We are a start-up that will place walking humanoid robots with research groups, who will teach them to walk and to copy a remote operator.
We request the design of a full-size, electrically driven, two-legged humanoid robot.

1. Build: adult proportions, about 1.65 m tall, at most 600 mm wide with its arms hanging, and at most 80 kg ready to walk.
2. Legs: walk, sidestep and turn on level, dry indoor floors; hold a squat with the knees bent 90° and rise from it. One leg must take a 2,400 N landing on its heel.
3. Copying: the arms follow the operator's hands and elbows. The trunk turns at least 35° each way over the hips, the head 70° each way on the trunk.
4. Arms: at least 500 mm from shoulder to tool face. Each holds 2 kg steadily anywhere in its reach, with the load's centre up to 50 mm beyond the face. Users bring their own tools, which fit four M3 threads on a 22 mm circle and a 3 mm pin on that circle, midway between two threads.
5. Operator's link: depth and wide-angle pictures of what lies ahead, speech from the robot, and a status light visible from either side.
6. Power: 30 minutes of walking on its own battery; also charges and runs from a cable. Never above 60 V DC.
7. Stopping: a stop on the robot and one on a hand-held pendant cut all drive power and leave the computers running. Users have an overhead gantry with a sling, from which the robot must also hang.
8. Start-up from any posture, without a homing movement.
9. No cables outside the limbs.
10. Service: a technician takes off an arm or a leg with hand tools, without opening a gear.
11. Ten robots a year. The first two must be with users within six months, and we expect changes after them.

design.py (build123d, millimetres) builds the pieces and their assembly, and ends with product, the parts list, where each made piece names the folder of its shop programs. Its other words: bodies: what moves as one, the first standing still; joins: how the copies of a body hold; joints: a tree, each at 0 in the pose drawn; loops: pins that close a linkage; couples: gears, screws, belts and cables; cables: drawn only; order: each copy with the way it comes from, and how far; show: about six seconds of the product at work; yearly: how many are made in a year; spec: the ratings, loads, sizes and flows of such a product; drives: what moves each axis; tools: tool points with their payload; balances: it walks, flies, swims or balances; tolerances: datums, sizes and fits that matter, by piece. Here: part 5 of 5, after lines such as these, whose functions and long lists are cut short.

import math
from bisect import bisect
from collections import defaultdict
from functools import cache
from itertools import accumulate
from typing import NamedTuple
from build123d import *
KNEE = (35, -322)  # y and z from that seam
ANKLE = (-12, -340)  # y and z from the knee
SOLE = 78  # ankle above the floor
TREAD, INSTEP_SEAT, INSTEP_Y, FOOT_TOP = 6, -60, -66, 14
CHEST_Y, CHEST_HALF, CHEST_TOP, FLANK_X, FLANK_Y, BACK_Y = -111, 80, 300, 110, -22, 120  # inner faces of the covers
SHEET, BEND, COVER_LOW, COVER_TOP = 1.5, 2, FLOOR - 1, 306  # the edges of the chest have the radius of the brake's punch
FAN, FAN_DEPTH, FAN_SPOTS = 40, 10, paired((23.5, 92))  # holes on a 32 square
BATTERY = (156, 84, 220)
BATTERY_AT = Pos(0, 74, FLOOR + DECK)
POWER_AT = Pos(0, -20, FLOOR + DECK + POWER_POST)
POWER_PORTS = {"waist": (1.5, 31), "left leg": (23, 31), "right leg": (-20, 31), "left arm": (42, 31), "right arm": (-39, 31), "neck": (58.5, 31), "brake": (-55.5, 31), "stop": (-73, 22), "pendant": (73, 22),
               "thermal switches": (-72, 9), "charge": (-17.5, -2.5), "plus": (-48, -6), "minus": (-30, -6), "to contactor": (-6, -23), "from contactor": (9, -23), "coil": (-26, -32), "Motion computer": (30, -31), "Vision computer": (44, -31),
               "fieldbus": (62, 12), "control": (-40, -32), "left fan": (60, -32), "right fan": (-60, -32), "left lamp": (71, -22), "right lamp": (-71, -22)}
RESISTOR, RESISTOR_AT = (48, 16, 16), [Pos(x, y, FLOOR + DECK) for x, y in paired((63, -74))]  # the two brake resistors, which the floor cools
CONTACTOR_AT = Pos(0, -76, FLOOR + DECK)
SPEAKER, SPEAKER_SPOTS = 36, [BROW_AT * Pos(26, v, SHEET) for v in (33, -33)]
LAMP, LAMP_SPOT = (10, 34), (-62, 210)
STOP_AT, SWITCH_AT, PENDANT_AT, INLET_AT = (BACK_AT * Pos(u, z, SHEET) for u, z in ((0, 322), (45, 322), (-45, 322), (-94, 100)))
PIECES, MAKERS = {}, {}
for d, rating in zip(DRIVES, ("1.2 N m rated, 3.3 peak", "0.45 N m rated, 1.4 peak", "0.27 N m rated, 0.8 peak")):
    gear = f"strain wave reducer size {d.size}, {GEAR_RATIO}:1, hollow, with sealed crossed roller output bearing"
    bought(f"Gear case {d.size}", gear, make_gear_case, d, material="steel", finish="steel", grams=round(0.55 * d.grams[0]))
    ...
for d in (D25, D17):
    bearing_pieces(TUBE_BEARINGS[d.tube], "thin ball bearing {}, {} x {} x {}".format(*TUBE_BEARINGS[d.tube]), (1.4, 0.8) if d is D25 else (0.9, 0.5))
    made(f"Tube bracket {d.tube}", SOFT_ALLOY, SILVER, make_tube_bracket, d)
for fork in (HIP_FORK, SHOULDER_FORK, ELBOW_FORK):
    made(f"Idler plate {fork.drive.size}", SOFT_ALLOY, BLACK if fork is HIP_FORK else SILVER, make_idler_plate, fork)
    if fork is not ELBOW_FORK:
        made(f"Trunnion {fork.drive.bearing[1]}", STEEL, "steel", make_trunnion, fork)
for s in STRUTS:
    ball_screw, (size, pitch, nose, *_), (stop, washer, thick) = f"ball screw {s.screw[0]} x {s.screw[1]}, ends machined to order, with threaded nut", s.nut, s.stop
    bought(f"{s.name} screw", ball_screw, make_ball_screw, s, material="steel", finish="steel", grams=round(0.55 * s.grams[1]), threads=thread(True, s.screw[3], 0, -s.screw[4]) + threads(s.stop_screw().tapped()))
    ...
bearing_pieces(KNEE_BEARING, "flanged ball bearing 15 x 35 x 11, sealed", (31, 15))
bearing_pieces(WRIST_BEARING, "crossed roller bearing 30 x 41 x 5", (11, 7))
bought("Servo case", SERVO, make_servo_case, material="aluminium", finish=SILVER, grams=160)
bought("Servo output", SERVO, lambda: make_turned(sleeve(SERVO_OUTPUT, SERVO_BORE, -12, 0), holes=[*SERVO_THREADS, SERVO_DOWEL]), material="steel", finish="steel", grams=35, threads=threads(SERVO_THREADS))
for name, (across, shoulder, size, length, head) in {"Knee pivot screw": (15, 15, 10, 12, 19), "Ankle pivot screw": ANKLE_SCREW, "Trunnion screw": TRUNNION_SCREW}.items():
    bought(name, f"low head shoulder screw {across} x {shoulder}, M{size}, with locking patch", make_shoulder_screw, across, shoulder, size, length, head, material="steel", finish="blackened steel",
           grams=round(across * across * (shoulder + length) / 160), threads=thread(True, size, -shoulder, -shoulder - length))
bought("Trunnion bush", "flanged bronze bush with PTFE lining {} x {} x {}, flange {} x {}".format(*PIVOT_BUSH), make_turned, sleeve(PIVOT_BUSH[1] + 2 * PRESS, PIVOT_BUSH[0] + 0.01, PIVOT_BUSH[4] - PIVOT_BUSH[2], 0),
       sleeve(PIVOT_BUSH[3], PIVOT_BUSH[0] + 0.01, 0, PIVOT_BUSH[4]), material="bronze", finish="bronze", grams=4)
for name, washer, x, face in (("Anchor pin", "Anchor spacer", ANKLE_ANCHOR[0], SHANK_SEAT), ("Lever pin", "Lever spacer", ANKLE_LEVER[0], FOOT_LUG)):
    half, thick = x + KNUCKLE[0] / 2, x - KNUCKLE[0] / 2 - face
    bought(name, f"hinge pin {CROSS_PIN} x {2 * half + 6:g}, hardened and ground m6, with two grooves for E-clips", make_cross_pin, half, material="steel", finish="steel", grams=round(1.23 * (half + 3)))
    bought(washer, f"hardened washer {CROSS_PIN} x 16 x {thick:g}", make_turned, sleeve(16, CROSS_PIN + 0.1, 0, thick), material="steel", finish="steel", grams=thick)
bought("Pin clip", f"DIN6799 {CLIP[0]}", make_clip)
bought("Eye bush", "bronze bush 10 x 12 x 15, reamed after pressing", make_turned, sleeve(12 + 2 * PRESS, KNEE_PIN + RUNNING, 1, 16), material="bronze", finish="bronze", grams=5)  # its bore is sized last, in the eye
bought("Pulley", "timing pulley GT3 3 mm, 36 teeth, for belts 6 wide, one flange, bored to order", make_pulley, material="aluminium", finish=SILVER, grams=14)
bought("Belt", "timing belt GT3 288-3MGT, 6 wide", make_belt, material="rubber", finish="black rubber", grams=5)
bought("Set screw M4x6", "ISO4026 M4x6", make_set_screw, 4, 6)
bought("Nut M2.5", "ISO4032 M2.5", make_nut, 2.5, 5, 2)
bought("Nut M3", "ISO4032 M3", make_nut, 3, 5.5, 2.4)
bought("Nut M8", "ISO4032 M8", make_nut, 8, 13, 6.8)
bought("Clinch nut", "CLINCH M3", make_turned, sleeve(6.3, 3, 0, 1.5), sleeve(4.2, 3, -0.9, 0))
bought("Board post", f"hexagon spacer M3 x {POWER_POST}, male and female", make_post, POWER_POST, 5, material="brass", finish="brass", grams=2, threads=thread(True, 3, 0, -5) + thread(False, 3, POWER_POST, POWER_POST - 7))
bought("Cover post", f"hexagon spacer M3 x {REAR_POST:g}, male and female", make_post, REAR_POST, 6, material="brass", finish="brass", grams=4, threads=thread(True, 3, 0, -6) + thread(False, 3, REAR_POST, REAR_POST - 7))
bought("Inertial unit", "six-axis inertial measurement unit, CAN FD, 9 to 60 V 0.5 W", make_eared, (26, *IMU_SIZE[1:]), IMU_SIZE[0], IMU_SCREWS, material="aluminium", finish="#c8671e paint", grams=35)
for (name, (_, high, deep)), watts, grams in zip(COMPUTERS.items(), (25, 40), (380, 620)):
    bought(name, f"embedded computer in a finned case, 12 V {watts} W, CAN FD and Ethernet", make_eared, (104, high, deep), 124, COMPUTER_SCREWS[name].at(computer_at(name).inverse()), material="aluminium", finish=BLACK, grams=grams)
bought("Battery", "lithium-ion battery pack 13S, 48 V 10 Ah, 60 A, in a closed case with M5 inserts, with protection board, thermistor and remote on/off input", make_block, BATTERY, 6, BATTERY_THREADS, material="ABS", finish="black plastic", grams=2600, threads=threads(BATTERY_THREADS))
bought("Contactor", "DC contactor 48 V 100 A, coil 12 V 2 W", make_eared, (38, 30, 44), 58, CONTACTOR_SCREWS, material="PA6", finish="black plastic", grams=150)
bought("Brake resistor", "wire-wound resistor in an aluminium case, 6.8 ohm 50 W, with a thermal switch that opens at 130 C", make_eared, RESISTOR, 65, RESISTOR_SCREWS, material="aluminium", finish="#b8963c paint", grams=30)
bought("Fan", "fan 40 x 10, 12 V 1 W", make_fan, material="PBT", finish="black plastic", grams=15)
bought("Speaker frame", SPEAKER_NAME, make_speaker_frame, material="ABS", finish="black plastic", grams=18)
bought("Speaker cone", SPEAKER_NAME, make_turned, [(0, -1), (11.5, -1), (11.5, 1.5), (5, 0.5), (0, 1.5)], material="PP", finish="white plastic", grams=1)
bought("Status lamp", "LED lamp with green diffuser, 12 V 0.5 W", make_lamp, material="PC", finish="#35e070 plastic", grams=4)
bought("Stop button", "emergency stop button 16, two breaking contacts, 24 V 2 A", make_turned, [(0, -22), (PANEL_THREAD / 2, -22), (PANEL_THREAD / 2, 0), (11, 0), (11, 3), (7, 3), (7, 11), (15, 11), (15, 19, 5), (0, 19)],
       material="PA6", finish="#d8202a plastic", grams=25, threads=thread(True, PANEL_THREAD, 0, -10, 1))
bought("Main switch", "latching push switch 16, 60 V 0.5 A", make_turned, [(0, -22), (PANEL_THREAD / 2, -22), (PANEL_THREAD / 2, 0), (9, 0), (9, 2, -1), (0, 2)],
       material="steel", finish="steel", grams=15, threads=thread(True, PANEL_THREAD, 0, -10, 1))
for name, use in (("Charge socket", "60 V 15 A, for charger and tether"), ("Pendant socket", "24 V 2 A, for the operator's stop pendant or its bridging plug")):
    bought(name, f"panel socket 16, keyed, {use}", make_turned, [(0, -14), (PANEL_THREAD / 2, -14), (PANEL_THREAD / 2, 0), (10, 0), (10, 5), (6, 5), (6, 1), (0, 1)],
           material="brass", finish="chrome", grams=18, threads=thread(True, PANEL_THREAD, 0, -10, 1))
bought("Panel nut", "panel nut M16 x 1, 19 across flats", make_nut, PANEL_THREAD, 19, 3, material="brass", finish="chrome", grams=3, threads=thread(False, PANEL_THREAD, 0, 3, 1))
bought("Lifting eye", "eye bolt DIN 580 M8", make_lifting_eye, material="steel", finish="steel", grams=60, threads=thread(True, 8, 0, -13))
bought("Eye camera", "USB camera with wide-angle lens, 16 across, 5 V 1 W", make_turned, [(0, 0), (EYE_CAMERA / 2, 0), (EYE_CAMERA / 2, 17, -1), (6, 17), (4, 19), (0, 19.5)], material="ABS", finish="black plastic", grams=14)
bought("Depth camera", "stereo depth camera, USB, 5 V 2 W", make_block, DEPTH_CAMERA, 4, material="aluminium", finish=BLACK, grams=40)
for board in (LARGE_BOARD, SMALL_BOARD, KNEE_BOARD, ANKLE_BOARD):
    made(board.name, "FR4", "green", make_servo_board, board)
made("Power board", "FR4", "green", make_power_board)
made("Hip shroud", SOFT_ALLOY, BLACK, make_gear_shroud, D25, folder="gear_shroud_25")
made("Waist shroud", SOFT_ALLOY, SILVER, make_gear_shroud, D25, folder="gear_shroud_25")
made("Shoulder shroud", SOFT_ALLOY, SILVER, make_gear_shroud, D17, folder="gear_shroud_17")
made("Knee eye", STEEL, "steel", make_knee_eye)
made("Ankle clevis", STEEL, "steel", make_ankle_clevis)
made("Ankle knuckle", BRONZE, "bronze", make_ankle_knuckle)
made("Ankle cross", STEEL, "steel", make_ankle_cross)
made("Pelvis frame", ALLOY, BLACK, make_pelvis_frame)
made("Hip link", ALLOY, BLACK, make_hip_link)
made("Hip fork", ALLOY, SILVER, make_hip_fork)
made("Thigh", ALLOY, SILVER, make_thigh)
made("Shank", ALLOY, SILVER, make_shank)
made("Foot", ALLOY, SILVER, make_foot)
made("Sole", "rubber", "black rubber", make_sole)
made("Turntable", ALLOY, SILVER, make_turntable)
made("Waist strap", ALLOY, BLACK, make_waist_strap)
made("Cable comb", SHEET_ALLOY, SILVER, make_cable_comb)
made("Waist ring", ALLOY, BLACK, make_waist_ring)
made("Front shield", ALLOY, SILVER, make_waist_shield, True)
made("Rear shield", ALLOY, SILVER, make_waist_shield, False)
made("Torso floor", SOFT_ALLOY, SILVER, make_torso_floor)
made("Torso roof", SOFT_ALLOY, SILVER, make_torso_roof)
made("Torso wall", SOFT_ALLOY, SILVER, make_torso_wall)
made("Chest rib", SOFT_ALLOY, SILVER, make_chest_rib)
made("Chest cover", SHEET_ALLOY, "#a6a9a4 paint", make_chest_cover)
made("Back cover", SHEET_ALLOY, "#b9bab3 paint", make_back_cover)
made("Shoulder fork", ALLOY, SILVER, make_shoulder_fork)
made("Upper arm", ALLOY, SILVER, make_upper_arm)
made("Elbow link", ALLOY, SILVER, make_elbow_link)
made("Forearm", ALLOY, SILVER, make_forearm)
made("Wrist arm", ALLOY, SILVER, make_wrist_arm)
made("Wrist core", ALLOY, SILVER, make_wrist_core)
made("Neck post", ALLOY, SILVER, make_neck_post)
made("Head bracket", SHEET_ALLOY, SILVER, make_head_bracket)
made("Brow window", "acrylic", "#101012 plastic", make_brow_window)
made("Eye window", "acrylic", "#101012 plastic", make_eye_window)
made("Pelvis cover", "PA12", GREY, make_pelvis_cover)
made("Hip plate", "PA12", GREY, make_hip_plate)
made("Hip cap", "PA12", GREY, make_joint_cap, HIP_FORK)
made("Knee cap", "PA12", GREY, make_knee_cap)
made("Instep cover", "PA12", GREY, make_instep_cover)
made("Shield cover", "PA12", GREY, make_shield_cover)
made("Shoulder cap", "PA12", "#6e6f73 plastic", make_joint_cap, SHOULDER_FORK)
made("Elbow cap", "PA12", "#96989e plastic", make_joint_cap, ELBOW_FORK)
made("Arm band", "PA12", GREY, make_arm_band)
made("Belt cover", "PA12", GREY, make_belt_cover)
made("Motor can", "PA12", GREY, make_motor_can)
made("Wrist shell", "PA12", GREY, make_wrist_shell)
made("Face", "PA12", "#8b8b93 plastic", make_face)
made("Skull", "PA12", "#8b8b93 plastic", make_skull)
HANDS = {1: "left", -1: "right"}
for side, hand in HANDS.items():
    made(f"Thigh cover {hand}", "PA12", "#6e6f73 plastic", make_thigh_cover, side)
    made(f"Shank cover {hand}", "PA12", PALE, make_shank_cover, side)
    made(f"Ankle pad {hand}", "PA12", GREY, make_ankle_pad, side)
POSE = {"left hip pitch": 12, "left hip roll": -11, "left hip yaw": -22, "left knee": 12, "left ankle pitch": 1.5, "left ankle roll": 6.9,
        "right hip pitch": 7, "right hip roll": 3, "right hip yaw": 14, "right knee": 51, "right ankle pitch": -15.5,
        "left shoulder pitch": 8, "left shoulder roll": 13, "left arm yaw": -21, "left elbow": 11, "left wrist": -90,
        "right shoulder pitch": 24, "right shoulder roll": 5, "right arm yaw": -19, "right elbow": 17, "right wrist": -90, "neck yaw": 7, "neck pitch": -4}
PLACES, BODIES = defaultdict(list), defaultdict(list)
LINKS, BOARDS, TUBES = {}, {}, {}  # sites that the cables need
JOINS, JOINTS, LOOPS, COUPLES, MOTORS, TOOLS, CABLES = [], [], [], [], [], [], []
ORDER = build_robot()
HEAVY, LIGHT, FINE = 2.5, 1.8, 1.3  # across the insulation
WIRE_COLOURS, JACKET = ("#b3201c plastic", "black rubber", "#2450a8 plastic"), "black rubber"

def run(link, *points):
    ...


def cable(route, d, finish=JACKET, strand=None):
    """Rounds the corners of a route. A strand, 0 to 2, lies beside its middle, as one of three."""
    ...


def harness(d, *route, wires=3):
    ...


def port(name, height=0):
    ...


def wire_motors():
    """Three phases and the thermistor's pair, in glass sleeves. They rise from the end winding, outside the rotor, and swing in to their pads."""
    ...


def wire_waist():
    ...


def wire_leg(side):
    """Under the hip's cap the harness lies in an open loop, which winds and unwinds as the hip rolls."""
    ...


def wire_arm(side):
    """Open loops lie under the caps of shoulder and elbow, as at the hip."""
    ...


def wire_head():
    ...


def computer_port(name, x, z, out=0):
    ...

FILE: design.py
def wire_torso():
    torso, (red, black, blue), front = LINKS["torso"], WIRE_COLOURS, BATTERY_AT.position.Y - BATTERY[1] / 2
    for name, colour in (("plus", red), ("minus", black)):
        x, y = POWER_PORTS[name]
        cable([*run(torso, (x, front, 140), (x, y + POWER_AT.position.Y, 140)), port(name)], 5.5, colour)
    for name, x in (("to contactor", -9), ("from contactor", 9)):
        cable([torso * CONTACTOR_AT * Pos(x, 15, 38), port(name, 20.4), port(name)], 5.5, red)
    cable([torso * CONTACTOR_AT * Pos(-19, 0, 30), *run(torso, (-40, -76, 92)), port("coil", 14), port("coil")], 3)
    cable([torso * STOP_AT * Pos(0, 0, -22), *run(torso, (0, 20, 322), (-56, 18, 200)), port("stop", 30), port("stop")], 3)
    cable([torso * PENDANT_AT * Pos(0, 0, -14), *run(torso, (45, 22, 322), (56, 18, 200)), port("pendant", 30), port("pendant")], 3)
    cable([computer_port("Motion computer", -14, -20), computer_port("Motion computer", -14, -20, 16), port("control", 26), port("control")], 3, blue)
    for place in RESISTOR_AT:
        x, y, _ = place.position
        harness(LIGHT, torso * place * Pos(0, 0, RESISTOR[2]), *run(torso, (x, y, 114)), port("brake", 34), port("brake"), wires=2)
        harness(FINE, torso * place * Pos(-10, 0, RESISTOR[2]), *run(torso, (x - 10, y, 118)), port("thermal switches", 38), port("thermal switches"), wires=2)
    cable([torso * SWITCH_AT * Pos(0, 0, -22), *run(torso, (-45, 80, 322), (-45, 80, BATTERY_AT.position.Z + BATTERY[2]))], 3)
    cable([computer_port("Motion computer", 14, -20), computer_port("Motion computer", 14, -20, 40), port("fieldbus", 26), port("fieldbus")], 4, blue)
    cable([torso * INLET_AT * Pos(0, 0, -14), *run(torso, (94, POWER_AT.position.Y, 100)), port("charge", 24), port("charge")], 5)
    for name, x in (("Motion computer", 30), ("Vision computer", 42)):
        cable([computer_port(name, x, -20), computer_port(name, x, -20, 16), port(name, 30), port(name)], 4)
    cable([computer_port("Motion computer", -20, 20), computer_port("Motion computer", -20, 20, 26), computer_port("Vision computer", -20, -20, 16), computer_port("Vision computer", -20, -20)], 4, blue)
    for (side, hand), (x, z), speaker in zip(HANDS.items(), FAN_SPOTS, SPEAKER_SPOTS):
        harness(FINE, *run(torso, (x + 6 * side, CHEST_Y + FAN_DEPTH, z + 19), (40 * side, -80, 111)), port(f"{hand} fan", 20), port(f"{hand} fan"), wires=2)
        harness(FINE, *run(torso, (side * (FLANK_X + SHEET - 8), *LAMP_SPOT), (97 * side, -62, 210), (97 * side, -72, 190), (70 * side, -72, 130)), port(f"{hand} lamp", 20), port(f"{hand} lamp"), wires=2)
        x = speaker.position.X
        harness(FINE, torso * speaker * Pos(0, 0, -12), *run(torso, (x, -40, 318)), computer_port("Vision computer", x, 30, 15), computer_port("Vision computer", x, 30), wires=2)


wire_motors()
wire_waist()
wire_head()
wire_torso()
for side in HANDS:
    wire_leg(side)
    wire_arm(side)


def copies(name):
    piece = MAKERS[name]()
    return [place * piece for place in PLACES[name]]


if __name__ == "__main__":
    assembly = Compound(children=[
        *copies("Gear case 25"),  # Gear case 25
        *copies("Flexspline 25"),  # Flexspline 25
        *copies("Wave generator 25"),  # Wave generator 25
        *copies("Stator 25"),  # Stator 25
        *copies("Rotor 25"),  # Rotor 25
        *copies("Bearing 6804 outer"),  # Bearing 6804 outer
        *copies("Bearing 6804 inner"),  # Bearing 6804 inner
        *copies("Wave washer 32"),  # Wave washer 32
        *copies("Motor housing 25"),  # Motor housing 25
        *copies("Bearing plate 25"),  # Bearing plate 25
        *copies("Rotor shaft 25"),  # Rotor shaft 25
        *copies("Cable tube 25"),  # Cable tube 25
        *copies("Output hub 25"),  # Output hub 25
        *copies("Gear case 17"),  # Gear case 17
        *copies("Flexspline 17"),  # Flexspline 17
        *copies("Wave generator 17"),  # Wave generator 17
        *copies("Stator 17"),  # Stator 17
        *copies("Rotor 17"),  # Rotor 17
        *copies("Bearing 6802 outer"),  # Bearing 6802 outer
        *copies("Bearing 6802 inner"),  # Bearing 6802 inner
        *copies("Wave washer 24"),  # Wave washer 24
        *copies("Motor housing 17"),  # Motor housing 17
        *copies("Bearing plate 17"),  # Bearing plate 17
        *copies("Rotor shaft 17"),  # Rotor shaft 17
        *copies("Cable tube 17"),  # Cable tube 17
        *copies("Output hub 17"),  # Output hub 17
        *copies("Gear case 14"),  # Gear case 14
        *copies("Flexspline 14"),  # Flexspline 14
        *copies("Wave generator 14"),  # Wave generator 14
        *copies("Stator 14"),  # Stator 14
        *copies("Rotor 14"),  # Rotor 14
        *copies("Motor housing 14"),  # Motor housing 14
        *copies("Bearing plate 14"),  # Bearing plate 14
        *copies("Rotor shaft 14"),  # Rotor shaft 14
        *copies("Cable tube 14"),  # Cable tube 14
        *copies("Output hub 14"),  # Output hub 14
        *copies("Bearing ET2015 outer"),  # Bearing ET2015 outer
        *copies("Bearing ET2015 inner"),  # Bearing ET2015 inner
        *copies("Tube bracket 15"),  # Tube bracket 15
        *copies("Bearing 6700 outer"),  # Bearing 6700 outer
        *copies("Bearing 6700 inner"),  # Bearing 6700 inner
        *copies("Tube bracket 10"),  # Tube bracket 10
        *copies("Idler plate 25"),  # Idler plate 25
        *copies("Trunnion 20"),  # Trunnion 20
        *copies("Idler plate 17"),  # Idler plate 17
        *copies("Trunnion 15"),  # Trunnion 15
        *copies("Idler plate 14"),  # Idler plate 14
        *copies("Knee screw"),  # Knee screw
        *copies("Knee nut"),  # Knee nut
        *copies("Knee stop washer"),  # Knee stop washer
        *copies("Knee sensor magnet"),  # Knee sensor magnet
        *copies("Stator knee"),  # Stator knee
        *copies("Rotor knee"),  # Rotor knee
        *copies("Bearing 7906 outer"),  # Bearing 7906 outer
        *copies("Bearing 7906 inner"),  # Bearing 7906 inner
        *copies("Knee drive housing"),  # Knee drive housing
        *copies("Knee drive cap"),  # Knee drive cap
        *copies("Knee drive spacer"),  # Knee drive spacer
        *copies("Knee drive sleeve"),  # Knee drive sleeve
        *copies("Ankle screw"),  # Ankle screw
        *copies("Ankle nut"),  # Ankle nut
        *copies("Ankle stop washer"),  # Ankle stop washer
        *copies("Ankle sensor magnet"),  # Ankle sensor magnet
        *copies("Stator ankle"),  # Stator ankle
        *copies("Rotor ankle"),  # Rotor ankle
        *copies("Bearing 71804 outer"),  # Bearing 71804 outer
        *copies("Bearing 71804 inner"),  # Bearing 71804 inner
        *copies("Ankle drive housing"),  # Ankle drive housing
        *copies("Ankle drive cap"),  # Ankle drive cap
        *copies("Ankle drive spacer"),  # Ankle drive spacer
        *copies("Ankle drive sleeve"),  # Ankle drive sleeve
        *copies("Bearing F6202 outer"),  # Bearing F6202 outer
        *copies("Bearing F6202 inner"),  # Bearing F6202 inner
        *copies("Bearing CRBT305 outer"),  # Bearing CRBT305 outer
        *copies("Bearing CRBT305 inner"),  # Bearing CRBT305 inner
        *copies("Servo case"),  # Servo case
        *copies("Servo output"),  # Servo output
        *copies("Knee pivot screw"),  # Knee pivot screw
        *copies("Ankle pivot screw"),  # Ankle pivot screw
        *copies("Trunnion screw"),  # Trunnion screw
        *copies("Trunnion bush"),  # Trunnion bush
        *copies("Anchor pin"),  # Anchor pin
        *copies("Anchor spacer"),  # Anchor spacer
        *copies("Lever pin"),  # Lever pin
        *copies("Lever spacer"),  # Lever spacer
        *copies("Pin clip"),  # Pin clip
        *copies("Eye bush"),  # Eye bush
        *copies("Pulley"),  # Pulley
        *copies("Belt"),  # Belt
        *copies("Set screw M4x6"),  # Set screw M4x6
        *copies("Nut M2.5"),  # Nut M2.5
        *copies("Nut M3"),  # Nut M3
        *copies("Nut M8"),  # Nut M8
        *copies("Clinch nut"),  # Clinch nut
        *copies("Board post"),  # Board post
        *copies("Cover post"),  # Cover post
        *copies("Inertial unit"),  # Inertial unit
        *copies("Motion computer"),  # Motion computer
        *copies("Vision computer"),  # Vision computer
        *copies("Battery"),  # Battery
        *copies("Contactor"),  # Contactor
        *copies("Brake resistor"),  # Brake resistor
        *copies("Fan"),  # Fan
        *copies("Speaker frame"),  # Speaker frame
        *copies("Speaker cone"),  # Speaker cone
        *copies("Status lamp"),  # Status lamp
        *copies("Stop button"),  # Stop button
        *copies("Main switch"),  # Main switch
        *copies("Charge socket"),  # Charge socket
        *copies("Pendant socket"),  # Pendant socket
        *copies("Panel nut"),  # Panel nut
        *copies("Lifting eye"),  # Lifting eye
        *copies("Eye camera"),  # Eye camera
        *copies("Depth camera"),  # Depth camera
        *copies("Large servo board"),  # Large servo board
        *copies("Small servo board"),  # Small servo board
        *copies("Knee servo board"),  # Knee servo board
        *copies("Ankle servo board"),  # Ankle servo board
        *copies("Power board"),  # Power board
        *copies("Hip shroud"),  # Hip shroud
        *copies("Waist shroud"),  # Waist shroud
        *copies("Shoulder shroud"),  # Shoulder shroud
        *copies("Knee eye"),  # Knee eye
        *copies("Ankle clevis"),  # Ankle clevis
        *copies("Ankle knuckle"),  # Ankle knuckle
        *copies("Ankle cross"),  # Ankle cross
        *copies("Pelvis frame"),  # Pelvis frame
        *copies("Hip link"),  # Hip link
        *copies("Hip fork"),  # Hip fork
        *copies("Thigh"),  # Thigh
        *copies("Shank"),  # Shank
        *copies("Foot"),  # Foot
        *copies("Sole"),  # Sole
        *copies("Turntable"),  # Turntable
        *copies("Waist strap"),  # Waist strap
        *copies("Cable comb"),  # Cable comb
        *copies("Waist ring"),  # Waist ring
        *copies("Front shield"),  # Front shield
        *copies("Rear shield"),  # Rear shield
        *copies("Torso floor"),  # Torso floor
        *copies("Torso roof"),  # Torso roof
        *copies("Torso wall"),  # Torso wall
        *copies("Chest rib"),  # Chest rib
        *copies("Chest cover"),  # Chest cover
        *copies("Back cover"),  # Back cover
        *copies("Shoulder fork"),  # Shoulder fork
        *copies("Upper arm"),  # Upper arm
        *copies("Elbow link"),  # Elbow link
        *copies("Forearm"),  # Forearm
        *copies("Wrist arm"),  # Wrist arm
        *copies("Wrist core"),  # Wrist core
        *copies("Neck post"),  # Neck post
        *copies("Head bracket"),  # Head bracket
        *copies("Brow window"),  # Brow window
        *copies("Eye window"),  # Eye window
        *copies("Pelvis cover"),  # Pelvis cover
        *copies("Hip plate"),  # Hip plate
        *copies("Hip cap"),  # Hip cap
        *copies("Knee cap"),  # Knee cap
        *copies("Instep cover"),  # Instep cover
        *copies("Shield cover"),  # Shield cover
        *copies("Shoulder cap"),  # Shoulder cap
        *copies("Elbow cap"),  # Elbow cap
        *copies("Arm band"),  # Arm band
        *copies("Belt cover"),  # Belt cover
        *copies("Motor can"),  # Motor can
        *copies("Wrist shell"),  # Wrist shell
        *copies("Face"),  # Face
        *copies("Skull"),  # Skull
        *copies("Thigh cover left"),  # Thigh cover left
        *copies("Shank cover left"),  # Shank cover left
        *copies("Ankle pad left"),  # Ankle pad left
        *copies("Thigh cover right"),  # Thigh cover right
        *copies("Shank cover right"),  # Shank cover right
        *copies("Ankle pad right"),  # Ankle pad right
        *copies("Cap screw M3x8"),  # Cap screw M3x8
        *copies("Cable bush 18x1.5"),  # Cable bush 18x1.5
        *copies("Cap screw M3x12"),  # Cap screw M3x12
        *copies("Encoder ring 19"),  # Encoder ring 19
        *copies("Encoder ring 15"),  # Encoder ring 15
        *copies("Cap screw M2x12"),  # Cap screw M2x12
        *copies("Cap screw M4x20"),  # Cap screw M4x20
        *copies("Tapping screw 2.9x9.5"),  # Tapping screw 2.9x9.5
        *copies("Button screw M4x8"),  # Button screw M4x8
        *copies("Cap screw M2x5"),  # Cap screw M2x5
        *copies("Cap screw M2.5x10"),  # Cap screw M2.5x10
        *copies("Dowel 10x70"),  # Dowel 10x70
        *copies("Dowel 6x24"),  # Dowel 6x24
        *copies("Cap screw M2.5x6"),  # Cap screw M2.5x6
        *copies("Button screw M6x12"),  # Button screw M6x12
        *copies("Cap screw M2.5x22"),  # Cap screw M2.5x22
        *copies("Dowel 10x36"),  # Dowel 10x36
        *copies("Countersunk screw M2.5x8"),  # Countersunk screw M2.5x8
        *copies("Diamond dowel 5x10"),  # Diamond dowel 5x10
        *copies("Cap screw M6x16"),  # Cap screw M6x16
        *copies("Cable bush 16x13"),  # Cable bush 16x13
        *copies("Cone set screw M10x30"),  # Cone set screw M10x30
        *copies("Button screw M6x6"),  # Button screw M6x6
        *copies("Countersunk screw M3x12"),  # Countersunk screw M3x12
        *copies("Pull dowel 5x12"),  # Pull dowel 5x12
        *copies("Diamond pin 5x12"),  # Diamond pin 5x12
        *copies("Countersunk screw M3x10"),  # Countersunk screw M3x10
        *copies("Cable bush 14x16"),  # Cable bush 14x16
        *copies("Cap screw M4x22"),  # Cap screw M4x22
        *copies("Cone set screw M10x16"),  # Cone set screw M10x16
        *copies("Cap screw M2.5x8"),  # Cap screw M2.5x8
        *copies("Cable bush 13x1.5"),  # Cable bush 13x1.5
        *copies("Encoder ring 14"),  # Encoder ring 14
        *copies("Encoder ring 10"),  # Encoder ring 10
        *copies("Cap screw M3x20"),  # Cap screw M3x20
        *copies("Diamond dowel 4x10"),  # Diamond dowel 4x10
        *copies("Cap screw M3x10"),  # Cap screw M3x10
        *copies("Cable bush 12x10"),  # Cable bush 12x10
        *copies("Tapping screw 2.9x16"),  # Tapping screw 2.9x16
        *copies("Cone set screw M8x12"),  # Cone set screw M8x12
        *copies("Pull dowel 4x10"),  # Pull dowel 4x10
        *copies("Diamond pin 4x10"),  # Diamond pin 4x10
        *copies("Countersunk screw M3x8"),  # Countersunk screw M3x8
        *copies("Cable bush 9x12"),  # Cable bush 9x12
        *copies("Cap screw M4x12"),  # Cap screw M4x12
        *copies("Cap screw M3x22"),  # Cap screw M3x22
        *copies("Button screw M3x16"),  # Button screw M3x16
        *copies("Cap screw M4x14"),  # Cap screw M4x14
        *copies("Countersunk screw M5x16"),  # Countersunk screw M5x16
        *copies("Cap screw M4x8"),  # Cap screw M4x8
        *copies("Cap screw M3x6"),  # Cap screw M3x6
        *copies("Cap screw M5x14"),  # Cap screw M5x14
        *copies("Button screw M4x14"),  # Button screw M4x14
        *copies("Button screw M2.5x6"),  # Button screw M2.5x6
        *copies("Button screw M3x8"),  # Button screw M3x8
        *copies("Dowel 5x12"),  # Dowel 5x12
        *copies("Button screw M5x12"),  # Button screw M5x12
        *copies("Cable bush 9x6"),  # Cable bush 9x6
    ])

# One stride of a leg and of the arm on its side, from heel strike; the other side is half a stride on.
STRIDE = {"hip pitch": (27, 21, 15, 10, 28, 34), "hip roll": (-5, -3, -3, -2, -5, -7), "hip yaw": (-15, -11, -8, -5, -14, -18), "knee": (18, 27, 39, 52, 73, 42),
          "ankle pitch": (-10, -9, -19, -19, -21, -15), "ankle roll": (2, 2, 2, 2, 2, 2), "shoulder pitch": (-16, -6, 12, 24, 14, -4), "shoulder roll": (16, 15, 14, 13, 14, 15),
          "elbow": (12, 14, 24, 34, 28, 16)}
SWAY = {"waist yaw": (-5, -3, 3, 5, 3, -3), "waist roll": (0, 2, 2, 0, -2, -2)}
STANDING = {f"{hand} {joint}": angles[1] for hand in HANDS.values() for joint, angles in STRIDE.items()}
LANDING, HEEL = 2400, 50  # newtons up one leg, and how far behind the ankle they strike
REACH = {"shoulder pitch": 65, "shoulder roll": 30, "arm yaw": 20, "elbow": 75, "forearm yaw": 60, "wrist": 45, "flange": 90}


def go(angles, seconds, **more):
    return {"move": {joint: angle - POSE.get(joint, 0) for joint, angle in angles.items()}, "seconds": seconds, **more}


def walking(k):
    limbs = {f"{hand} {joint}": angles[(k + 3 * (side < 0)) % 6] for side, hand in HANDS.items() for joint, angles in STRIDE.items()}
    return go({**limbs, **{joint: angles[k % 6] for joint, angles in SWAY.items()}}, 0.2, steady=True)


def reaching(share, turned):
    arms = {f"{hand} {joint}": angle * (share if joint in ("forearm yaw", "wrist", "flange") else 1) for hand in HANDS.values() for joint, angle in REACH.items()}
    return go({**STANDING, **arms, "waist yaw": 25 * turned, "waist roll": 6 * turned, "neck yaw": 40 * turned, "neck pitch": 15 * share}, 1.1)


product = {
    "name": "Adult-size electric biped",
    "yearly": 10,
    "pieces": PIECES,
    "bodies": dict(BODIES),
    "joins": JOINS,
    "joints": JOINTS,
    "loops": LOOPS,
    "couples": COUPLES,
    "drives": MOTORS,
    "tools": TOOLS,
    "cables": CABLES,
    "order": ORDER,
    "tolerances": {"together": [["Waist strap", "Turntable"], ["Waist strap", "Waist ring"]]},
    "balances": True,  # it has no brakes: with the stop button pressed it sinks into the gantry's sling
    "show": [*(walking(k) for k in range(1, 20)), reaching(1, 1), reaching(-1, -1), go({joint: POSE.get(joint, 0) for joint in reaching(1, 1)["move"]}, 0.9)],
    "spec": {"grams": 60000, "volts": 48, "size": [None, None, 1650],
             "loads": [{"on": "Thigh-1", "newtons": LANDING, "way": LINKS["left thigh"].way(), "at": LINKS["left thigh"].point(0, *KNEE)},
                       {"on": "Shank-1", "newtons": LANDING, "way": LINKS["left shank"].way(), "at": LINKS["left shank"].point(0, *ANKLE)},
                       {"on": "Foot-1", "newtons": LANDING, "way": LINKS["left foot"].way(), "at": LINKS["left foot"].point(0, HEEL, TREAD - SOLE)}]},
}
